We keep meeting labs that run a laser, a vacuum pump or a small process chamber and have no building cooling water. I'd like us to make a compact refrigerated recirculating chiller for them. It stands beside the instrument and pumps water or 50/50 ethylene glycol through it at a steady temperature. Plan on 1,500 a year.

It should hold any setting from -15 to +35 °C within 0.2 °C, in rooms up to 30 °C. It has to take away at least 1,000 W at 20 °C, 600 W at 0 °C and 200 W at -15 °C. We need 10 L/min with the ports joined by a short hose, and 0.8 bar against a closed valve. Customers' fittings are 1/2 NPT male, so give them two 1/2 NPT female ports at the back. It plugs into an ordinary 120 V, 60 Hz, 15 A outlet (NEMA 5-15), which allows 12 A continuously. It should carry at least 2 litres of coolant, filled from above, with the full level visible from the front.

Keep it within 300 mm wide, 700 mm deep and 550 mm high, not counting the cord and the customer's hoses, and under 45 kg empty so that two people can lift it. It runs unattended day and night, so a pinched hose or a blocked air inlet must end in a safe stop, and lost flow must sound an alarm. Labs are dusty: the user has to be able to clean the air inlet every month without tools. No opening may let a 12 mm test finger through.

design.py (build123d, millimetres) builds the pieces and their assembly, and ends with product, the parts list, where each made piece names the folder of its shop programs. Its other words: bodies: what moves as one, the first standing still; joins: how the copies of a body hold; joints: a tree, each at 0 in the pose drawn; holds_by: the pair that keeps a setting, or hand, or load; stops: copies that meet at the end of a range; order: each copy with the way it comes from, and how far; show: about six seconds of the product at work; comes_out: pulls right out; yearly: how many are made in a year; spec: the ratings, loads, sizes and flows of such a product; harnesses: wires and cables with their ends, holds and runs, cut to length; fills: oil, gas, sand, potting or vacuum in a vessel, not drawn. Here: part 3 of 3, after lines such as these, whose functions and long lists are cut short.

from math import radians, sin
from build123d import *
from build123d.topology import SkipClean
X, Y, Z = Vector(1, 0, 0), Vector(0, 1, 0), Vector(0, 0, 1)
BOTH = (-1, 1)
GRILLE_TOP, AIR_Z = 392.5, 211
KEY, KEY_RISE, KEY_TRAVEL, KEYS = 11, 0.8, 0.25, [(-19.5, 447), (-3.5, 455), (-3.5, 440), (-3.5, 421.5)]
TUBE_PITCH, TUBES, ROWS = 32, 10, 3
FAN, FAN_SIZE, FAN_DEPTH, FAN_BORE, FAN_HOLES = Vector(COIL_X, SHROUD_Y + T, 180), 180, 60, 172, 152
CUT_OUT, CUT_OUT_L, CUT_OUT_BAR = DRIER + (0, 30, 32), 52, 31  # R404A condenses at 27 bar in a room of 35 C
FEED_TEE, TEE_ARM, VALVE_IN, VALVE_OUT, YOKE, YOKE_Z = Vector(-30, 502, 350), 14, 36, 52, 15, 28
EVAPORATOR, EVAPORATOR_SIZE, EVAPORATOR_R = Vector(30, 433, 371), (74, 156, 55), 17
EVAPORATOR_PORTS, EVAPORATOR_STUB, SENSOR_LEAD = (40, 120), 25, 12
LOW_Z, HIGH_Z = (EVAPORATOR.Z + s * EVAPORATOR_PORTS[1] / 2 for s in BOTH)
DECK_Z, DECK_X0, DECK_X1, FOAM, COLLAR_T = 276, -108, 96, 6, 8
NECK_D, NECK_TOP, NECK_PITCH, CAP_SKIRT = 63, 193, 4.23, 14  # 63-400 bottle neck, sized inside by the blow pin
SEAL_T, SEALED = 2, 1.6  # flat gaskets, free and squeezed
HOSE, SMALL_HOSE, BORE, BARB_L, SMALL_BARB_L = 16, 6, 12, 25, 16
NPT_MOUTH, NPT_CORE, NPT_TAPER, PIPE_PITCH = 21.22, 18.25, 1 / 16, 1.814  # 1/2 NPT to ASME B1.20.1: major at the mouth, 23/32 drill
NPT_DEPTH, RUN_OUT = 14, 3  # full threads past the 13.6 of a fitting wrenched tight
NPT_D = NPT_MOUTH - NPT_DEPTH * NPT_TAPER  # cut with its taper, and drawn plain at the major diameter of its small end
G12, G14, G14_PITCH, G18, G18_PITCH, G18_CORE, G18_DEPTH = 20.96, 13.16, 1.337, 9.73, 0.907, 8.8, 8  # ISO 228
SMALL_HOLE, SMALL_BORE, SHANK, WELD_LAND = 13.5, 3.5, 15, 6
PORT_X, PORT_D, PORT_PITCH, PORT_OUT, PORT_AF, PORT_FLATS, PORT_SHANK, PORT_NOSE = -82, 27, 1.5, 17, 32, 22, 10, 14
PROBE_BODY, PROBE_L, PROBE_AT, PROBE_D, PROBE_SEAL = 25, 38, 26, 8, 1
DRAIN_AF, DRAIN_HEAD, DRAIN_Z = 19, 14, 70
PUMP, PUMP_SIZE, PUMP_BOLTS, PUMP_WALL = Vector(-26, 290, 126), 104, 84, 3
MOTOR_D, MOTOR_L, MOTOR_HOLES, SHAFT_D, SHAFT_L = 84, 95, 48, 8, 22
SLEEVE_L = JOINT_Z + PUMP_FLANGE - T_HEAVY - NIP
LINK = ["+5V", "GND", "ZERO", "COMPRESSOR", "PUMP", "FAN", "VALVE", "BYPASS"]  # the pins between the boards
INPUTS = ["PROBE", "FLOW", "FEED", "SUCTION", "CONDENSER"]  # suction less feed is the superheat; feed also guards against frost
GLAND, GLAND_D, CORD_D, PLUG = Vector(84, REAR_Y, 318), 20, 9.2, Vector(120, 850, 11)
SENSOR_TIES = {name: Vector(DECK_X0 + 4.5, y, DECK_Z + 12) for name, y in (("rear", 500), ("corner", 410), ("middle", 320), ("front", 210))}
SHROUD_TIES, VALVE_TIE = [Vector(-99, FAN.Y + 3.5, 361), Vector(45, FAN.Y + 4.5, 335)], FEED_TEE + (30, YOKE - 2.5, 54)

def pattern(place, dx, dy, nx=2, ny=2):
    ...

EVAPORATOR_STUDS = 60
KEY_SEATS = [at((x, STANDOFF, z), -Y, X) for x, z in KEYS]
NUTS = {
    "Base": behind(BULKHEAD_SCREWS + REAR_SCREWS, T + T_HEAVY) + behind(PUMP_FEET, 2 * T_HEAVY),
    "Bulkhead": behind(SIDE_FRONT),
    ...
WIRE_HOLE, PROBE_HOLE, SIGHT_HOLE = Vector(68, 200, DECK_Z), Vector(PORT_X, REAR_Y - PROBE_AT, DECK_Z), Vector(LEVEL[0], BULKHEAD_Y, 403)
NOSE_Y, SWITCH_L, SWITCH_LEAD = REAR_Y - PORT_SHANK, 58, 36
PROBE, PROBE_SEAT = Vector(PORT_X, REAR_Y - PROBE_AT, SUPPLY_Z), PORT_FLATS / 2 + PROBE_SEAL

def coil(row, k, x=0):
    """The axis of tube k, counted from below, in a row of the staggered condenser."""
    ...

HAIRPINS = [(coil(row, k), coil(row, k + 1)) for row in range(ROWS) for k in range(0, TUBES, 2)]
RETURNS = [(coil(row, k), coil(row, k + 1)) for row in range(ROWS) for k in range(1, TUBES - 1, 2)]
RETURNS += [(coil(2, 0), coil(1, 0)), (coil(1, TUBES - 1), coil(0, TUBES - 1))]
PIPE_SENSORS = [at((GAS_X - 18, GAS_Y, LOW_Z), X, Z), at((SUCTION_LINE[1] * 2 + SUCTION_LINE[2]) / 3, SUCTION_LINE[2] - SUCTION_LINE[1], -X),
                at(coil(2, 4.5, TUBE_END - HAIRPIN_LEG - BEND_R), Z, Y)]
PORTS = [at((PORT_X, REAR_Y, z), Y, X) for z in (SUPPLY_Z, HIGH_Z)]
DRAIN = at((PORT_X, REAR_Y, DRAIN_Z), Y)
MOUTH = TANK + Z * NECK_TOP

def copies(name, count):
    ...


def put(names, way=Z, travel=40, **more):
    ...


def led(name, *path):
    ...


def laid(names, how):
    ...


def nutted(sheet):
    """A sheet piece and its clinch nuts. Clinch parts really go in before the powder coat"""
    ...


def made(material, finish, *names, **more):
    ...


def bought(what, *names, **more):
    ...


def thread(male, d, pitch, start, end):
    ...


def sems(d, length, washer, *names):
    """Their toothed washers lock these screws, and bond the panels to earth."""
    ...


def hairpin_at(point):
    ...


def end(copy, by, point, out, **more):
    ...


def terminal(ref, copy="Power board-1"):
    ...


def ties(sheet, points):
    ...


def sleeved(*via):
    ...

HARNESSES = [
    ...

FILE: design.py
    {"name": "Sensors", "after": "Mains plug-1",
     "ends": {"probe": end("Temperature probe-1", "lead", PROBE + Z * (PROBE_SEAT + 14), Z, row=X, pitch=1.6),
              "flow": end("Flow switch-1", "lead", (PORT_X, NOSE_Y - SWITCH_LEAD, HIGH_Z - 15), -Z, row=X, pitch=1.6),
              **{net.lower(): end(sensor, "lead", (p * Pos(X * SENSOR_LEAD)).position, p.x_axis.direction, row=p.z_axis.direction, pitch=1.6)
                 for net, sensor, p in zip(INPUTS[2:], copies("Pipe sensor", 3), PIPE_SENSORS)}, "inputs": terminal("J2", "Control board-1")},
     "holds": {**ties("Deck-1", SENSOR_TIES), "shroud": {"tie": "Fan shroud-1", "at": SHROUD_TIES[0], "along": Z}},
     "runs": [["probe", 145, PROBE_HOLE, (-95, 545, 296), "rear"], ["flow", 160, (-98, 538, 320), "rear", 91, "corner"],
              ["feed", 155, (-40, 445, 338), (-95, 440, 300), "corner"], ["suction", 205, (-52, 470, 400), (-98, 440, 310), "corner"],
              ["condenser", 195, (-114, 165, 240), (-114, 170, 300), "shroud"],
              sleeved("corner", 91, "middle", 111, "front", 110, (-100, 170, 305), "shroud", 175, (-97, 135, 400), (-85, 55, 411), "inputs")],
     "wires": [wire for k, (net, colour) in enumerate(zip(INPUTS, ("yellow", "blue", "orange", "violet", "brown"))) for wire in (
         [net, f"{net.lower()}.1", f"inputs.{2 * k + 1}", f"AWG24 {colour}"], ["GND", f"{net.lower()}.2", f"inputs.{2 * k + 2}", "AWG24 grey"])]},
    {"name": "Link", "after": "Mains plug-1",
     "ends": {"control": terminal("J1", "Control board-1"), "power": terminal("J7")},
     "runs": [["control", 80, (-25, 50, 420), "power"]],
     "wires": [[net, f"power.{k}", f"control.{k}", f"AWG24 {colour}", 0.1]
               for k, (net, colour) in enumerate(zip(LINK, ("red", "black", "white", "orange", "yellow", "blue", "violet", "brown")), 1)]},
]
GREY, DARK = "#a3a5a1 paint", "#58595c paint"
BRASS, RUBBER = {"material": "brass", "finish": "brass"}, {"material": "rubber EPDM", "finish": "black rubber"}
COPPER, LAGGING = {"material": "copper", "finish": "copper"}, {"flexible": True, "material": "foam", "finish": "black foam"}
BAND = {"flexible": True, "material": "stainless steel 304", "finish": "stainless steel"}
NECK_THREAD = thread(True, NECK_D, NECK_PITCH, Z * NECK_TOP, Z * (NECK_TOP - CAP_SKIRT - 2))
CAP_THREAD = thread(False, NECK_D, NECK_PITCH, Z * -CAP_SKIRT, Z * SEALED)
PORT_THREADS = [thread(False, NPT_D, PIPE_PITCH, Z * PORT_OUT, Z * (PORT_OUT - NPT_DEPTH)), thread(True, PORT_D, PORT_PITCH, Z * -3, Z * -PORT_SHANK)]
YOKE_THREADS = [thread(False, 4, 0.7, (0, s * YOKE, YOKE_Z), (0, s * (YOKE - 8), YOKE_Z)) for s in BOTH]
HOSE_ENDS = [("Return hose-1", "Flow switch-1"), ("Return hose-1", "Evaporator-1"), ("Tank hose-1", "Evaporator-1"), ("Tank hose-1", "Tank elbow-1"),
             ("Pump hose-1", "Tank barb-1"), ("Pump hose-1", "Pump head-1"), ("Supply hose-1", "Pump head-1"), ("Supply hose-1", "Supply port-1"),
             ("Drain hose-1", "Drain barb-1"), ("Drain hose-1", "Drain port-1"), ("Sight tube-1", "Sight barb-1")]
KEY_NAMES = ["set key", "up key", "down key", "power key"]
CLAMPS = copies("Hose clamp", 8) + copies("Small clamp", 3)
CIRCUIT = [hairpin_at(coil(0, 0)), "Liquid line-1", "Filter drier-1", "Riser line-1", "Metering valve-1", "Feed tee-1", "Feed line-1", "Evaporator-1",
           "Suction line-1", "Suction accumulator-1", "Vapour line-1", "Compressor-1", "Discharge line-1", "Discharge tee-1", "Condenser line-1",
           hairpin_at(coil(2, TUBES - 1))]
HOT_GAS = ["Discharge tee-1", "Bypass line-1", "Bypass valve-1", "Feed tee-1"]  # holds the evaporator's pressure up at light load
LAGGED = {"Feed sleeve-1": "Feed line-1", "Suction sleeve-1": "Suction line-1", "Vapour sleeve-1": "Vapour line-1", "Valve sleeve-1": "Metering valve-1",
          "Accumulator sleeve-1": "Suction accumulator-1", "Elbow sleeve-1": "Tank wrap-1", "Supply sleeve-1": "Port nut-1", "Return sleeve-1": "Port nut-2",
          "Pump wrap-1": "Pump bracket-1", "Pump top pad-1": "Pump wrap-1", **{cuff: pipe for cuff, (pipe, _) in zip(copies("Cuff", 8), HOSE_ENDS)}}
CLIPPED = {"Line clip-1": "Discharge line-1", "Drier clip-1": "Filter drier-1", "Accumulator clip-1": "Accumulator sleeve-1", "Tube clip-1": "Sight tube-1"}
SENSED = dict(zip(copies("Pipe sensor", 3), ("Feed line-1", "Suction line-1", hairpin_at(coil(2, 4)))))
NUT_COPIES = {f"Clinch nut-{k}": seat for k, seat in enumerate([(sheet, p) for sheet, places in NUTS.items() for p in places], 1)}
CLINCHED = {"Base-1": copies("Mount stud", 4) + ["Earth stud-2", "Earth stud-4", "Earth stud-5", "Clip standoff-2"],
            "Rear panel-1": ["Earth stud-1", "Earth stud-3"], "Deck-1": ["Clip standoff-1"],
            "Fan shroud-1": copies("Power standoff", 6), "Bulkhead-1": copies("Magnet standoff", 3), "Grille-1": copies("Rail stud", 6),
            "Bezel-1": copies("Bezel standoff", 4) + copies("Control standoff", 4) + copies("Cover pin", 2) + ["Clip stud-1"]}

product = {
    "name": "Compact refrigerated recirculating chiller",
    "yearly": 1500,
    "pieces": {
        **made("steel DC01", GREY, "Right side", "Left side", "Top cover", "Rear panel"),
        **made("steel DC01", DARK, "Bezel", "Grille", "Bulkhead", "Base"),
        **made("galvanised steel DX51D", "zinc steel", "Filter frame", "Fan shroud", "Deck", "Right end plate", "Left end plate",
               "Evaporator bracket", "Valve bracket", "Tank strap", "Pump bracket"),
        **made("foam", "black foam", "Air filter", "Tank wrap", "Tank floor pad", "Tank top pad", "Well seal", "Pump wrap", "Pump top pad", "Evaporator wrap",
               "Evaporator front pad", "Evaporator back pad"),  # the filter's cells are open, the others' closed
        **made("PET", "#64656e plastic", "Overlay"),
        **made("acrylic", "#0b8a48 plastic", "Display window"),
        **made("acrylic", "clear", "Level window"),
        **made("ABS", "black plastic", "Pocket handle", "Fill well", "Notch pocket"),
        **made("PP", "#4a4844 plastic", "Cap", threads=[CAP_THREAD]),
        **made("rubber EPDM", "black rubber", "Cap gasket"),
        **made("HDPE", "white plastic", "Reservoir", threads=[NECK_THREAD]),
        **made("HDPE", "white plastic", "Tank barb", "Sight barb"),
        **made("aluminium 3003-H14", "aluminium", "Fin block"),
        **made("copper", "copper", "Hairpin", set=True),
        **made("copper", "copper", "Return bend", "Discharge line", "Condenser line", "Bypass line", "Liquid line", "Riser line", "Feed line",
               "Suction line", "Vapour line"),
        **made("brass C360", "brass", "Return port", threads=[*PORT_THREADS, thread(True, G12, PIPE_PITCH, Z * (-PORT_SHANK - 3), Z * (-PORT_SHANK - PORT_NOSE))]),
        **made("brass C360", "brass", "Supply port", threads=PORT_THREADS + [
            thread(False, PROBE_D, 1, (0, s * PORT_FLATS / 2, -PROBE_AT), (0, s * BORE / 2, -PROBE_AT)) for s in BOTH]),
        **made("brass C360", "brass", "Drain port", folder="small_bulkhead", threads=[
            thread(True, G14, G14_PITCH, Z * -3, Z * -SHANK), thread(False, G18, G18_PITCH, Z * DRAIN_HEAD, Z * (DRAIN_HEAD - G18_DEPTH))]),
        **made("aluminium 6061-T6", "aluminium", "Drive cup"),
        **made("PP-GF30", "#2c2c2e plastic", "Pump body", "Pump head", "Impeller"),
        **made("FR4", "green", "Control board", "Power board"),
        **bought("hermetic compressor 1/2 hp R404A 115 V 750 W with start relay, capacitor and thermal overload", "Compressor",
                 material="steel", finish="black paint", grams=11500),
        **bought("axial fan 180 x 180 x 60, 115 V 55 W", "Fan frame", material="aluminium", finish="black paint", grams=1100),
        **bought("axial fan 180 x 180 x 60, 115 V 55 W", "Fan rotor", material="steel", finish="black paint", grams=500),
        **bought("induction motor 84 x 95, 115 V 110 W 3450 rpm, thermally protected, with 12 uF run capacitor", "Pump motor",
                 material="steel", finish="black paint", grams=2340,
                 threads=[thread(False, 4, 0.7, p.position, p.position - Z * 9) for p in pattern(Location(), MOTOR_HOLES, MOTOR_HOLES)]),
        **bought("induction motor 84 x 95, 115 V 110 W 3450 rpm, thermally protected, with 12 uF run capacitor", "Motor shaft", material="steel", finish="steel"),
        **bought("brazed plate heat exchanger 156 x 74, 22 plates", "Evaporator", material="stainless steel 316", finish="stainless steel", grams=1200,
                 threads=[thread(True, 6, 1, (0, s * EVAPORATOR_STUDS / 2, -EVAPORATOR_SIZE[2] - FOAM),
                                 (0, s * EVAPORATOR_STUDS / 2, -EVAPORATOR_SIZE[2] - FOAM - 12)) for s in BOTH]),
        **bought("spun copper filter drier 24 x 100 with service tube", "Filter drier", grams=70, **COPPER),
        **bought("spun copper suction accumulator 52 x 126, 0.18 L, with standpipe and oil hole", "Suction accumulator", grams=200, **COPPER),
        **bought("copper solder tee 3/8 x 5/16 x 5/16", "Discharge tee", **COPPER),
        **bought("copper solder tee 5/16 x 5/16 x 3/8", "Feed tee", **COPPER),
        **bought("pulsed solenoid expansion valve R404A 1.5 kW cooling, coil 120 V 10 W", "Metering valve", grams=260, threads=YOKE_THREADS, **BRASS),
        **bought("pulsed solenoid hot gas valve R404A, coil 120 V 10 W", "Bypass valve", grams=260, threads=YOKE_THREADS, **BRASS),
        **bought(f"high-pressure cut-out switch, opens at {CUT_OUT_BAR} bar, manual reset, 120 V 13 A motor load, with copper tail", "Pressure switch",
                 material="PBT-GF30", finish="black plastic", grams=40),
        **bought("clip-on pipe temperature sensor NTC 10k for 3/8 tube", "Pipe sensor", material="stainless spring steel 301", finish="stainless steel"),
        **bought("access fitting 1/4 SAE with core, cap and copper tail", "Charging stub", **BRASS),
        **bought("inline flow switch G1/2 to 16 barb, reed contact, 1.9 L/min", "Flow switch", material="PP", finish="black plastic",
                 threads=[thread(False, G12, PIPE_PITCH, Z * 0, Z * (-PORT_NOSE - SEALED))]),
        **bought("screw-in temperature sensor NTC 10k, M8 x 1", "Temperature probe", material="stainless steel 316", finish="stainless steel",
                 threads=[thread(True, PROBE_D, 1, Z * 0, Z * -6.5)]),
        **bought("hose tail M8 x 1 to 6", "Drain barb", threads=[thread(True, PROBE_D, 1, Z * 0, Z * -6.5)], **BRASS),
        **bought("socket pipe plug R1/8", "Drain plug", threads=[thread(True, G18, G18_PITCH, Z * 0, Z * -7)], **BRASS),
        **bought("weld-on HDPE hose elbow 16", "Tank elbow", material="HDPE", finish="white plastic"),
        **bought("back nut G1/4", "Small nut", threads=[thread(False, G14, G14_PITCH, Z * 0, Z * 6)], **BRASS),
        **bought("bulkhead nut M27 x 1.5", "Port nut", threads=[thread(False, PORT_D, PORT_PITCH, Z * 0, Z * 6)], **BRASS),
        **bought("gland lock nut M20 x 1.5", "Gland nut", material="PA6", finish="black plastic", threads=[thread(False, GLAND_D, 1.5, Z * 0, Z * 6)]),
        **bought("NdFeB N35SH ring magnet 60 x 46 x 18, six poles", "Drive magnet", material="NdFeB", finish="nickel"),
        **bought("ferrite ring magnet 36 x 16 x 14 with D bore, six poles", "Driven magnet", material="ferrite", finish="dark grey"),
        **bought("ground alumina pump shaft 5 x 40 with a flat along it", "Spindle", material="ceramic", finish="white"),
        **bought("alumina thrust washer 10 x 5.2 x 1 with D bore", "Thrust washer", material="ceramic", finish="white"),
        **bought("carbon pump bush 10 x 5 x 30 with a flat", "Impeller bush", material="graphite", finish="dark grey"),
        **bought("porous PTFE vent plug 6.5 x 6", "Vent plug", material="PTFE", finish="white plastic"),
        **bought("tactile switch 6 x 6, 1.6 N, 12 V 50 mA, with round cap of 7", "Key switch", "Key", material="PA6", finish="#45464a plastic"),
        **bought("EPDM hose 16 x 22 in 5 mm foam insulation", "Return hose", "Supply hose", "Pump hose", "Tank hose", flexible=True, **RUBBER),
        **bought("EPDM hose 6 x 9", "Drain hose", **RUBBER),
        **bought("clear silicone hose 6 x 9", "Sight tube", material="silicone", finish="clear"),
        **bought("slit foam pipe insulation", "Feed sleeve", "Suction sleeve", "Vapour sleeve", **LAGGING),
        **bought("self-adhesive foam insulation tape", "Valve sleeve", "Accumulator sleeve", "Elbow sleeve", "Supply sleeve", "Return sleeve", "Cuff", **LAGGING),
        **bought("stepless ear hose clip 23.5, band 7 x 0.6", "Hose clamp", **BAND),
        **bought("stepless ear hose clip 10, band 5 x 0.5", "Small clamp", **BAND),
        **bought("cushioned P-clip 9", "Tube clip", **BAND),
        **bought("cushioned P-clip 8", "Line clip", **BAND),
        **bought("cushioned P-clip 24", "Drier clip", **BAND),
        **bought("cushioned P-clip 64", "Accumulator clip", **BAND),
        **bought("EPDM sealing washer 18.5 x 12 x 2 for G1/2", "Port gasket", **RUBBER),
        **bought("copper sealing washer DIN 7603 A, 8 x 11.5 x 1", "Sealing washer", **COPPER),
        **bought("screw-on rubber foot 22 x 22 with moulded-in washer", "Foot", **RUBBER),
        **bought("compressor grommet 28 x 22", "Compressor mount", **RUBBER),
        **bought("rubber grommet for a 22 hole", "Wire grommet", **RUBBER),
        **bought("rubber grommet for a 12 hole", "Tube grommet", **RUBBER),
        **bought(f"steel spacer 6 x 4.3 x {SLEEVE_L:g}", "Head spacer", material="steel", finish="zinc steel"),
        **bought("steel spacer 9 x 6.4 x 22", "Mount sleeve", material="steel", finish="zinc steel"),
        **bought("large washer 18 x 6.4 x 1.6", "Mount washer", material="steel", finish="zinc steel"),
        **bought("AlNiCo deep pot magnet 13 x 20 with M4 stud, 12 N", "Magnet catch", material="steel", finish="zinc steel", threads=[thread(True, 4, 0.7, Z * 0, Z * -8)]),
        **bought("round threaded spacer M4, 7 x 35", "Grille pin", material="steel", finish="zinc steel", threads=[thread(False, 4, 0.7, Z * 0, Z * 10)]),
        **bought("snap-in two-pole rocker switch with thermal circuit breaker 125 V 15 A", "Breaker switch", material="PA6", finish="black plastic"),
        **bought("moulded mains plug NEMA 5-15P 125 V 15 A", "Mains plug", material="PVC", finish="black plastic"),
        **bought("cable gland M20 x 1.5 for cords of 6 to 12", "Cord gland", material="PA6", finish="black plastic", threads=[thread(True, GLAND_D, 1.5, Z * 0, Z * -9)]),
        **bought("ORING 92x2.5", "Pump O-ring", material="rubber EPDM"),
        **sems(4, 8, 0.8, "Coil screw", "Bulkhead screw", "Shroud screw", "Deck screw", "Rear screw", "Side screw", "Cover screw",
               "Strap screw", "Bracket screw", "Valve screw", "Clip screw", "Pump screw", "Motor screw", "Bezel screw"),
        **sems(4, 10, 0.8, "Fan screw"),
        **bought("ISO4762 M4x65", "Head bolt"),
        **bought("large washer 12 x 4.3 x 1", "Head washer", material="steel", finish="zinc steel"),
        **bought("CLINCH M4", "Clinch nut"),
        **bought("CLINCH M5", "Foot nut"),
        **bought("ISO7045 M5x16", "Foot screw"),
        **sems(3, 6, 0.6, "Control screw", "Power screw"),
        **bought("ISO4026 M4x8", "Set screw"),  # fitted with thread locker, as are foot screws, magnet catches and grille pins
        **bought("ISO10511 M4", "Rail nut", "Head nut", "Clip nut", "Earth nut"),
        **bought("ISO7040 M6", "Mount nut", "Evaporator nut"),
        **bought("STUD M6x35", "Mount stud"),
        **bought("STUD M4x10", "Rail stud", finish=DARK),
        **bought("STUD M4x35", "Cover pin", finish=DARK),
        **bought("STUD M4x10", "Clip stud", "Earth stud"),
        **bought("STANDOFF M4x32", "Bezel standoff", "Clip standoff"),
        **bought("STANDOFF M4x12", "Magnet standoff"),
        **bought("STANDOFF M3x10", "Control standoff", "Power standoff"),
    },
    "bodies": {
        "cabinet": ["Base-1"],
        "fan": ["Fan rotor-1"],
        "pump": ["Motor shaft-1", "Drive cup-1", "Set screw-1", "Drive magnet-1", "Driven magnet-1", "Impeller bush-1", "Impeller-1"],
        "cap": ["Cap-1", "Cap gasket-1"],
        "drain": ["Drain plug-1"],
        "grille": ["Grille-1", "Air filter-1", "Filter frame-1", *copies("Notch pocket", 2), *copies("Rail nut", 4), *copies("Grille pin", 2), *CLINCHED["Grille-1"]],
        **{name: [key] for name, key in zip(KEY_NAMES, copies("Key", 4))},
    },
    "joins": [
        *[[part, sheet, "press"] for sheet, parts in CLINCHED.items() for part in parts],  # clinched: the sheet flows into an undercut
        *[[name, f"{sheet}-1", "press"] for name, (sheet, _) in NUT_COPIES.items()],  # clinched
        *[[name, "Base-1", "press"] for name in copies("Foot nut", 4)],  # clinched
        *[[switch, "Control board-1", "solder"] for switch in copies("Key switch", 4)],
        *[[pin, plate, "press"] for pin in copies("Hairpin", len(HAIRPINS))  # expanded into plates and fins
          for plate in ("Right end plate-1", "Left end plate-1")],
        *[[f"Hairpin-{k + 1}", f"Fin block-{1 + (pair[0].Z > AIR_Z)}", "press"] for k, pair in enumerate(HAIRPINS)],
        *[[f"Return bend-{k + 1}", hairpin_at(leg), "solder"] for k, legs in enumerate(RETURNS) for leg in legs],  # torch brazed
        *[[a, b, "solder"] for line in (CIRCUIT, HOT_GAS) for a, b in zip(line, line[1:])],  # torch brazed
        ["Charging stub-1", "Compressor-1", "solder"], ["Pressure switch-1", "Filter drier-1", "solder"],  # torch brazed
        *[[fitting, "Reservoir-1", "weld"] for fitting in ("Tank barb-1", "Tank elbow-1", "Sight barb-1")],
        *[[pipe, other, "clamp"] for (pipe, tail), clamp in zip(HOSE_ENDS, CLAMPS) for other in (tail, clamp)],
        ["Tank floor pad-1", "Tank wrap-1", "glue"], ["Tank top pad-1", "Tank wrap-1", "glue"],
        *[[f"Evaporator {part}-1", "Evaporator-1", "glue"] for part in ("wrap", "front pad", "back pad")],
        *[[foam, cold, "glue"] for foam, cold in LAGGED.items()], *[[clip, held, "clamp"] for clip, held in CLIPPED.items()],
        ["Overlay-1", "Bezel-1", "glue"], ["Display window-1", "Overlay-1", "glue"], ["Level window-1", "Overlay-1", "glue"],
        *[[f"Pocket handle-{k}", side, "snap"] for k, side in enumerate(2 * ["Left side-1", "Right side-1"], 1)],
        *[[pocket, "Grille-1", "glue"] for pocket in copies("Notch pocket", 2)],
        ["Fill well-1", "Top cover-1", "snap"], ["Breaker switch-1", "Rear panel-1", "snap"], *[[sensor, line, "snap"] for sensor, line in SENSED.items()],
        ["Cap gasket-1", "Cap-1", "press"], ["Well seal-1", "Tank top pad-1", "glue"], ["Vent plug-1", "Sight tube-1", "press"],
        ["Drive magnet-1", "Drive cup-1", "glue"], ["Impeller-1", "Driven magnet-1", "overmould"], ["Impeller-1", "Impeller bush-1", "overmould"],
        ["Driven magnet-1", "Drive magnet-1", "magnet"],  # they turn as one through the can's wall, and slip in a jam
    ],
    "joints": [
        {"name": "fan", "type": "hinge", "on": "cabinet", "moves": "fan", "at": FAN + Y * 30, "axis": -Y},
        {"name": "pump", "type": "hinge", "on": "cabinet", "moves": "pump", "at": PUMP, "axis": -Z},
        {"name": "cap", "type": "screw", "on": "cabinet", "moves": "cap", "at": MOUTH, "axis": Z, "pitch": NECK_PITCH, "range": [0, 1260], "comes_out": True},
        {"name": "drain", "type": "screw", "on": "cabinet", "moves": "drain", "at": DRAIN.position + Y * DRAIN_HEAD, "axis": Y, "pitch": G18_PITCH,
         "range": [0, 2880], "comes_out": True},
        {"name": "grille", "type": "slide", "on": "cabinet", "moves": "grille", "at": [0, 0, AIR_Z], "axis": -Y, "range": [0, 60], "comes_out": True,
         "holds_by": ["Magnet catch-1", "Grille-1"]},  # all three magnets hold it, and its two pins carry it
        *[{"name": name, "type": "slide", "on": "cabinet", "moves": name, "at": seat.position, "axis": Y, "range": [0, KEY_TRAVEL]}
          for name, seat in zip(KEY_NAMES, KEY_SEATS)],
    ],
    "stops": [{"joint": "grille", "at": 0, "between": ["Grille-1", "Magnet catch-1"]}],
    "order": [
        *map(nutted, NUTS),
        {"group": "condenser", "steps": [
            put("@Left end plate"), put("Fin block-1", X), put("Fin block-2", X, 200), put("@Right end plate", X),
            put(copies("Hairpin", len(HAIRPINS)), -X, 220), put(copies("Return bend", len(RETURNS)), X)]},
        {"group": "compressor", "steps": [put("Compressor-1"), put(copies("Compressor mount", 4), -Z), put(copies("Mount sleeve", 4), -Z)]},
        put("@Base"), put(CLINCHED["Base-1"], -Z), put(copies("Foot nut", 4)), put(copies("Foot", 4), -Z), put(copies("Foot screw", 4), -Z),
        put("@condenser"), put(copies("Coil screw", 4), -Z),
        put("@compressor"), put(copies("Mount washer", 4), Z, 220), put(copies("Mount nut", 4), Z, 220),
        {"group": "shroud", "steps": [
            put("@Fan shroud"), put(CLINCHED["Fan shroud-1"], -Z), put(["Fan frame-1", "Fan rotor-1"], Y), put(copies("Fan screw", 4), Y, 70)]},
        led("@shroud", Y * 120, Z * 330), put(copies("Shroud screw", 4), Y, 20),
        {"group": "hot lines", "steps": [put("Discharge tee-1"), put("Discharge line-1", Y), put("Condenser line-1", -Y), put("Bypass line-1", -X)]},
        {"group": "liquid lines", "steps": [put("Filter drier-1"), put("Liquid line-1", -Y), put("Riser line-1", Y), put("Pressure switch-1")]},
        put("@hot lines", X, 220), put("@liquid lines", X, 110), put("Charging stub-1", X), put("Vapour line-1", Y, 80),
        laid("Drier clip-1", "opened"), put("Clip screw-2"),
        {"group": "front", "steps": [put("@Bulkhead"), put(CLINCHED["Bulkhead-1"], Y)]},
        put("@front", -Y), put(copies("Bulkhead screw", 8) + copies("Magnet catch", 3) + ["Tube grommet-1"], -Y),
        {"group": "impeller", "steps": [put(["Driven magnet-1", "Impeller bush-1"]), put("Impeller-1")]},  # joined in the mould
        {"group": "pump", "steps": [
            put("Pump bracket-1"), put(["Pump motor-1", "Motor shaft-1"], -Z, 130), put(copies("Motor screw", 4)), put("Drive cup-1"),
            put("Set screw-1", Y, 60), put("Drive magnet-1"), put("Pump body-1", Z, 60), put(["Spindle-1", "Pump O-ring-1"]),
            put("Thrust washer-1"), put("@impeller"), put("Thrust washer-2"), put("Pump head-1"),
            put(copies("Head spacer", 4), Z, 70), put(copies("Head bolt", 4), -Z, 110), put(copies("Head washer", 4)), put(copies("Head nut", 4))]},
        led("@pump", Z * 22, X * -180), put(copies("Pump screw", 4)),
        {"group": "shelf", "steps": [put("@Deck"), put(CLINCHED["Deck-1"])]},
        put("@shelf", Z, 120), put(copies("Deck screw", 2) + ["Shroud screw-5", "Shroud screw-6"], Y, 20),
        put(copies("Wire grommet", 2), Z, 80), laid("Line clip-1", "opened"), put("Clip screw-1", -Z),
        {"group": "cold lines", "steps": [
            put("Evaporator-1"), put(["Feed line-1", "Suction line-1"], -X), put("Suction accumulator-1", -Z), put("Feed tee-1", Z, 20),
            put("Metering valve-1", X), put("Bypass valve-1", -X), put("Evaporator back pad-1", X), put("@Evaporator bracket", X),
            put(copies("Evaporator nut", 2), X)]},
        put("@cold lines", Z, 200), put(copies("Bracket screw", 2), -Z, 20),
        # The circuit is now leak tested, evacuated and charged with R404A, and the front pad slit to pass its lines
        *[put(sensor, p.x_axis.direction, 12) for sensor, p in zip(SENSED, PIPE_SENSORS)], laid(["Evaporator wrap-1", "Valve sleeve-1", "Accumulator sleeve-1"], "wound"),
        laid(["Evaporator front pad-1", "Feed sleeve-1", "Suction sleeve-1", "Vapour sleeve-1"], "opened"),
        led("@Valve bracket", Z * 18, X * -160), put(["Valve screw-1", "Valve screw-2"]), laid("Accumulator clip-1", "opened"),
        put(["Valve screw-3", "Valve screw-4", "Clip screw-3"], Y),
        {"group": "switch", "steps": [put("Flow switch-1"), put("Port gasket-1", Y)]},
        {"group": "rear", "steps": [
            put("@Rear panel"), put([*CLINCHED["Rear panel-1"], "Breaker switch-1", "Cord gland-1", "Drain port-1", "Supply port-1", "Return port-1"], Y, 80),
            put(["Gland nut-1", "Small nut-1", *copies("Port nut", 2)], -Y, 80), put("Drain plug-1", Y), put("@switch", -Y),
            put("Sealing washer-2"), put("Temperature probe-1"), put("Sealing washer-1", -Z), put("Drain barb-1", -Z)]},
        put("@rear", Y, 110), put(copies("Rear screw", 4), Y),
        {"group": "tank", "steps": [
            put("Reservoir-1"), put("Tank barb-1", -Z), put("Tank elbow-1", -X), put("Sight barb-1", -Y), laid("Tank wrap-1", "wound"),
            laid("Elbow sleeve-1", "wound"), put("Tank floor pad-1", -Z), put("Tank top pad-1"), put("Well seal-1"), put("Pump hose-1", -Z)]},
        put("@tank", Z, 260), put(copies("Tank strap", 2), Z, 200), put(copies("Strap screw", 4)),
        laid(["Return hose-1", "Tank hose-1", "Supply hose-1", "Drain hose-1"], "threaded"),  # flexed onto their barbs
        {"group": "keys", "steps": [put("Control board-1"), *[put([f"Key switch-{k}", f"Key-{k}"], -Y) for k in range(1, 5)]]},
        {"group": "bezel", "steps": [
            put("Bezel-1"), put(CLINCHED["Bezel-1"], -Y), put("Overlay-1", -Y),
            put(["Display window-1", "Level window-1"], Y), put("@keys", Y), put(copies("Control screw", 4), Y)]},
        put("@bezel", -Y), put(copies("Bezel screw", 4), Y), laid("Sight tube-1", "threaded"), led("Vent plug-1", Z * 7, Y * 50),
        laid("Tube clip-1", "opened"), put("Clip nut-1", Y),
        laid(CLAMPS, "threaded"),  # each is slid on before its hose is pushed home, and pinched now
        laid(copies("Cuff", 8), "wound"), laid(["Pump wrap-1", "Supply sleeve-1", "Return sleeve-1"], "wound"), laid("Pump top pad-1", "opened"),  # slit
        put("Power board-1", Z, 110), put(copies("Power screw", 6)), put("Mains plug-1", Y),
        led("Earth nut-1", Y * -15, Z * 130), led("Earth nut-2", Z * 22, X * 60), led("Earth nut-3", Y * -15, X * -60),
        *[led(f"Earth nut-{k}", Z * 22, X * -60) for k in (4, 5)],
        put("Right side-1", X), put("Left side-1", -X), put(["Pocket handle-2", "Pocket handle-4"], X), put(["Pocket handle-1", "Pocket handle-3"], -X), put(copies("Side screw", 6), -Y),
        {"group": "cover", "steps": [put("Top cover-1"), put("Fill well-1")]}, led("@cover", Y * 5, Z * 40), put(copies("Cover screw", 8), Y),
        {"group": "cap", "steps": [put("Cap-1"), put("Cap gasket-1", -Z)]}, put("@cap"),
        {"group": "grille", "steps": [
            put("Grille-1"), put(CLINCHED["Grille-1"], -Y), put("Air filter-1", Y), put("Filter frame-1", Y),
            put(copies("Rail nut", 4) + copies("Grille pin", 2), Y), put(copies("Notch pocket", 2), Y)]},
        put("@grille", -Y),
    ],
    "show": [
        {"move": {"cap": 1260}, "seconds": 1}, {"move": {"cap": 0}, "seconds": 1},
        {"move": {"grille": 60}, "seconds": 0.8}, {"move": {"grille": 0}, "seconds": 0.8},
        {"move": {"power key": KEY_TRAVEL}, "seconds": 0.2}, {"move": {"power key": 0}, "seconds": 0.2},
        {"light": True, "seconds": 0.5}, {"move": {"fan": 2160, "pump": 2160}, "seconds": 2.5, "steady": True},
    ],
    "harnesses": HARNESSES,
    "spec": {
        "size": [None, None, 483], "volts": 120, "watts": 1100, "bar": 1, "range_c": [-20, 40], "rpm": 3450, "grams": 39500,
        "mates": [[f"{way} port-1", "1/2 NPT", p.position + Y * PORT_OUT, Y] for way, p in zip(("Supply", "Return"), PORTS)],
        "wetted": ["Reservoir-1", "Pump body-1", "Pump head-1", "Impeller-1", "Evaporator-1", "Tank barb-1", "Tank elbow-1", "Supply port-1", "Return port-1", "Impeller bush-1",
                   "Spindle-1", "Driven magnet-1", "Pump O-ring-1", "Flow switch-1", "Temperature probe-1", *sorted({pipe for pipe, _ in HOSE_ENDS})],
        "meets": ["water", "ethylene glycol"],
        "loads": [{"in": "Pump head-1", "bar": 1}, {"in": "Discharge line-1", "bar": CUT_OUT_BAR}, {"in": "Hairpin-1", "bar": CUT_OUT_BAR}],
        "flows": [{"of": "water", "bar": 1, "in": PORTS[1].position + Y * 10, "out": PORTS[0].position + Y * 10, "bore": 9}],
    },
    "fills": [{"in": "Reservoir-1", "of": "water", "litres": 2.65}],
}
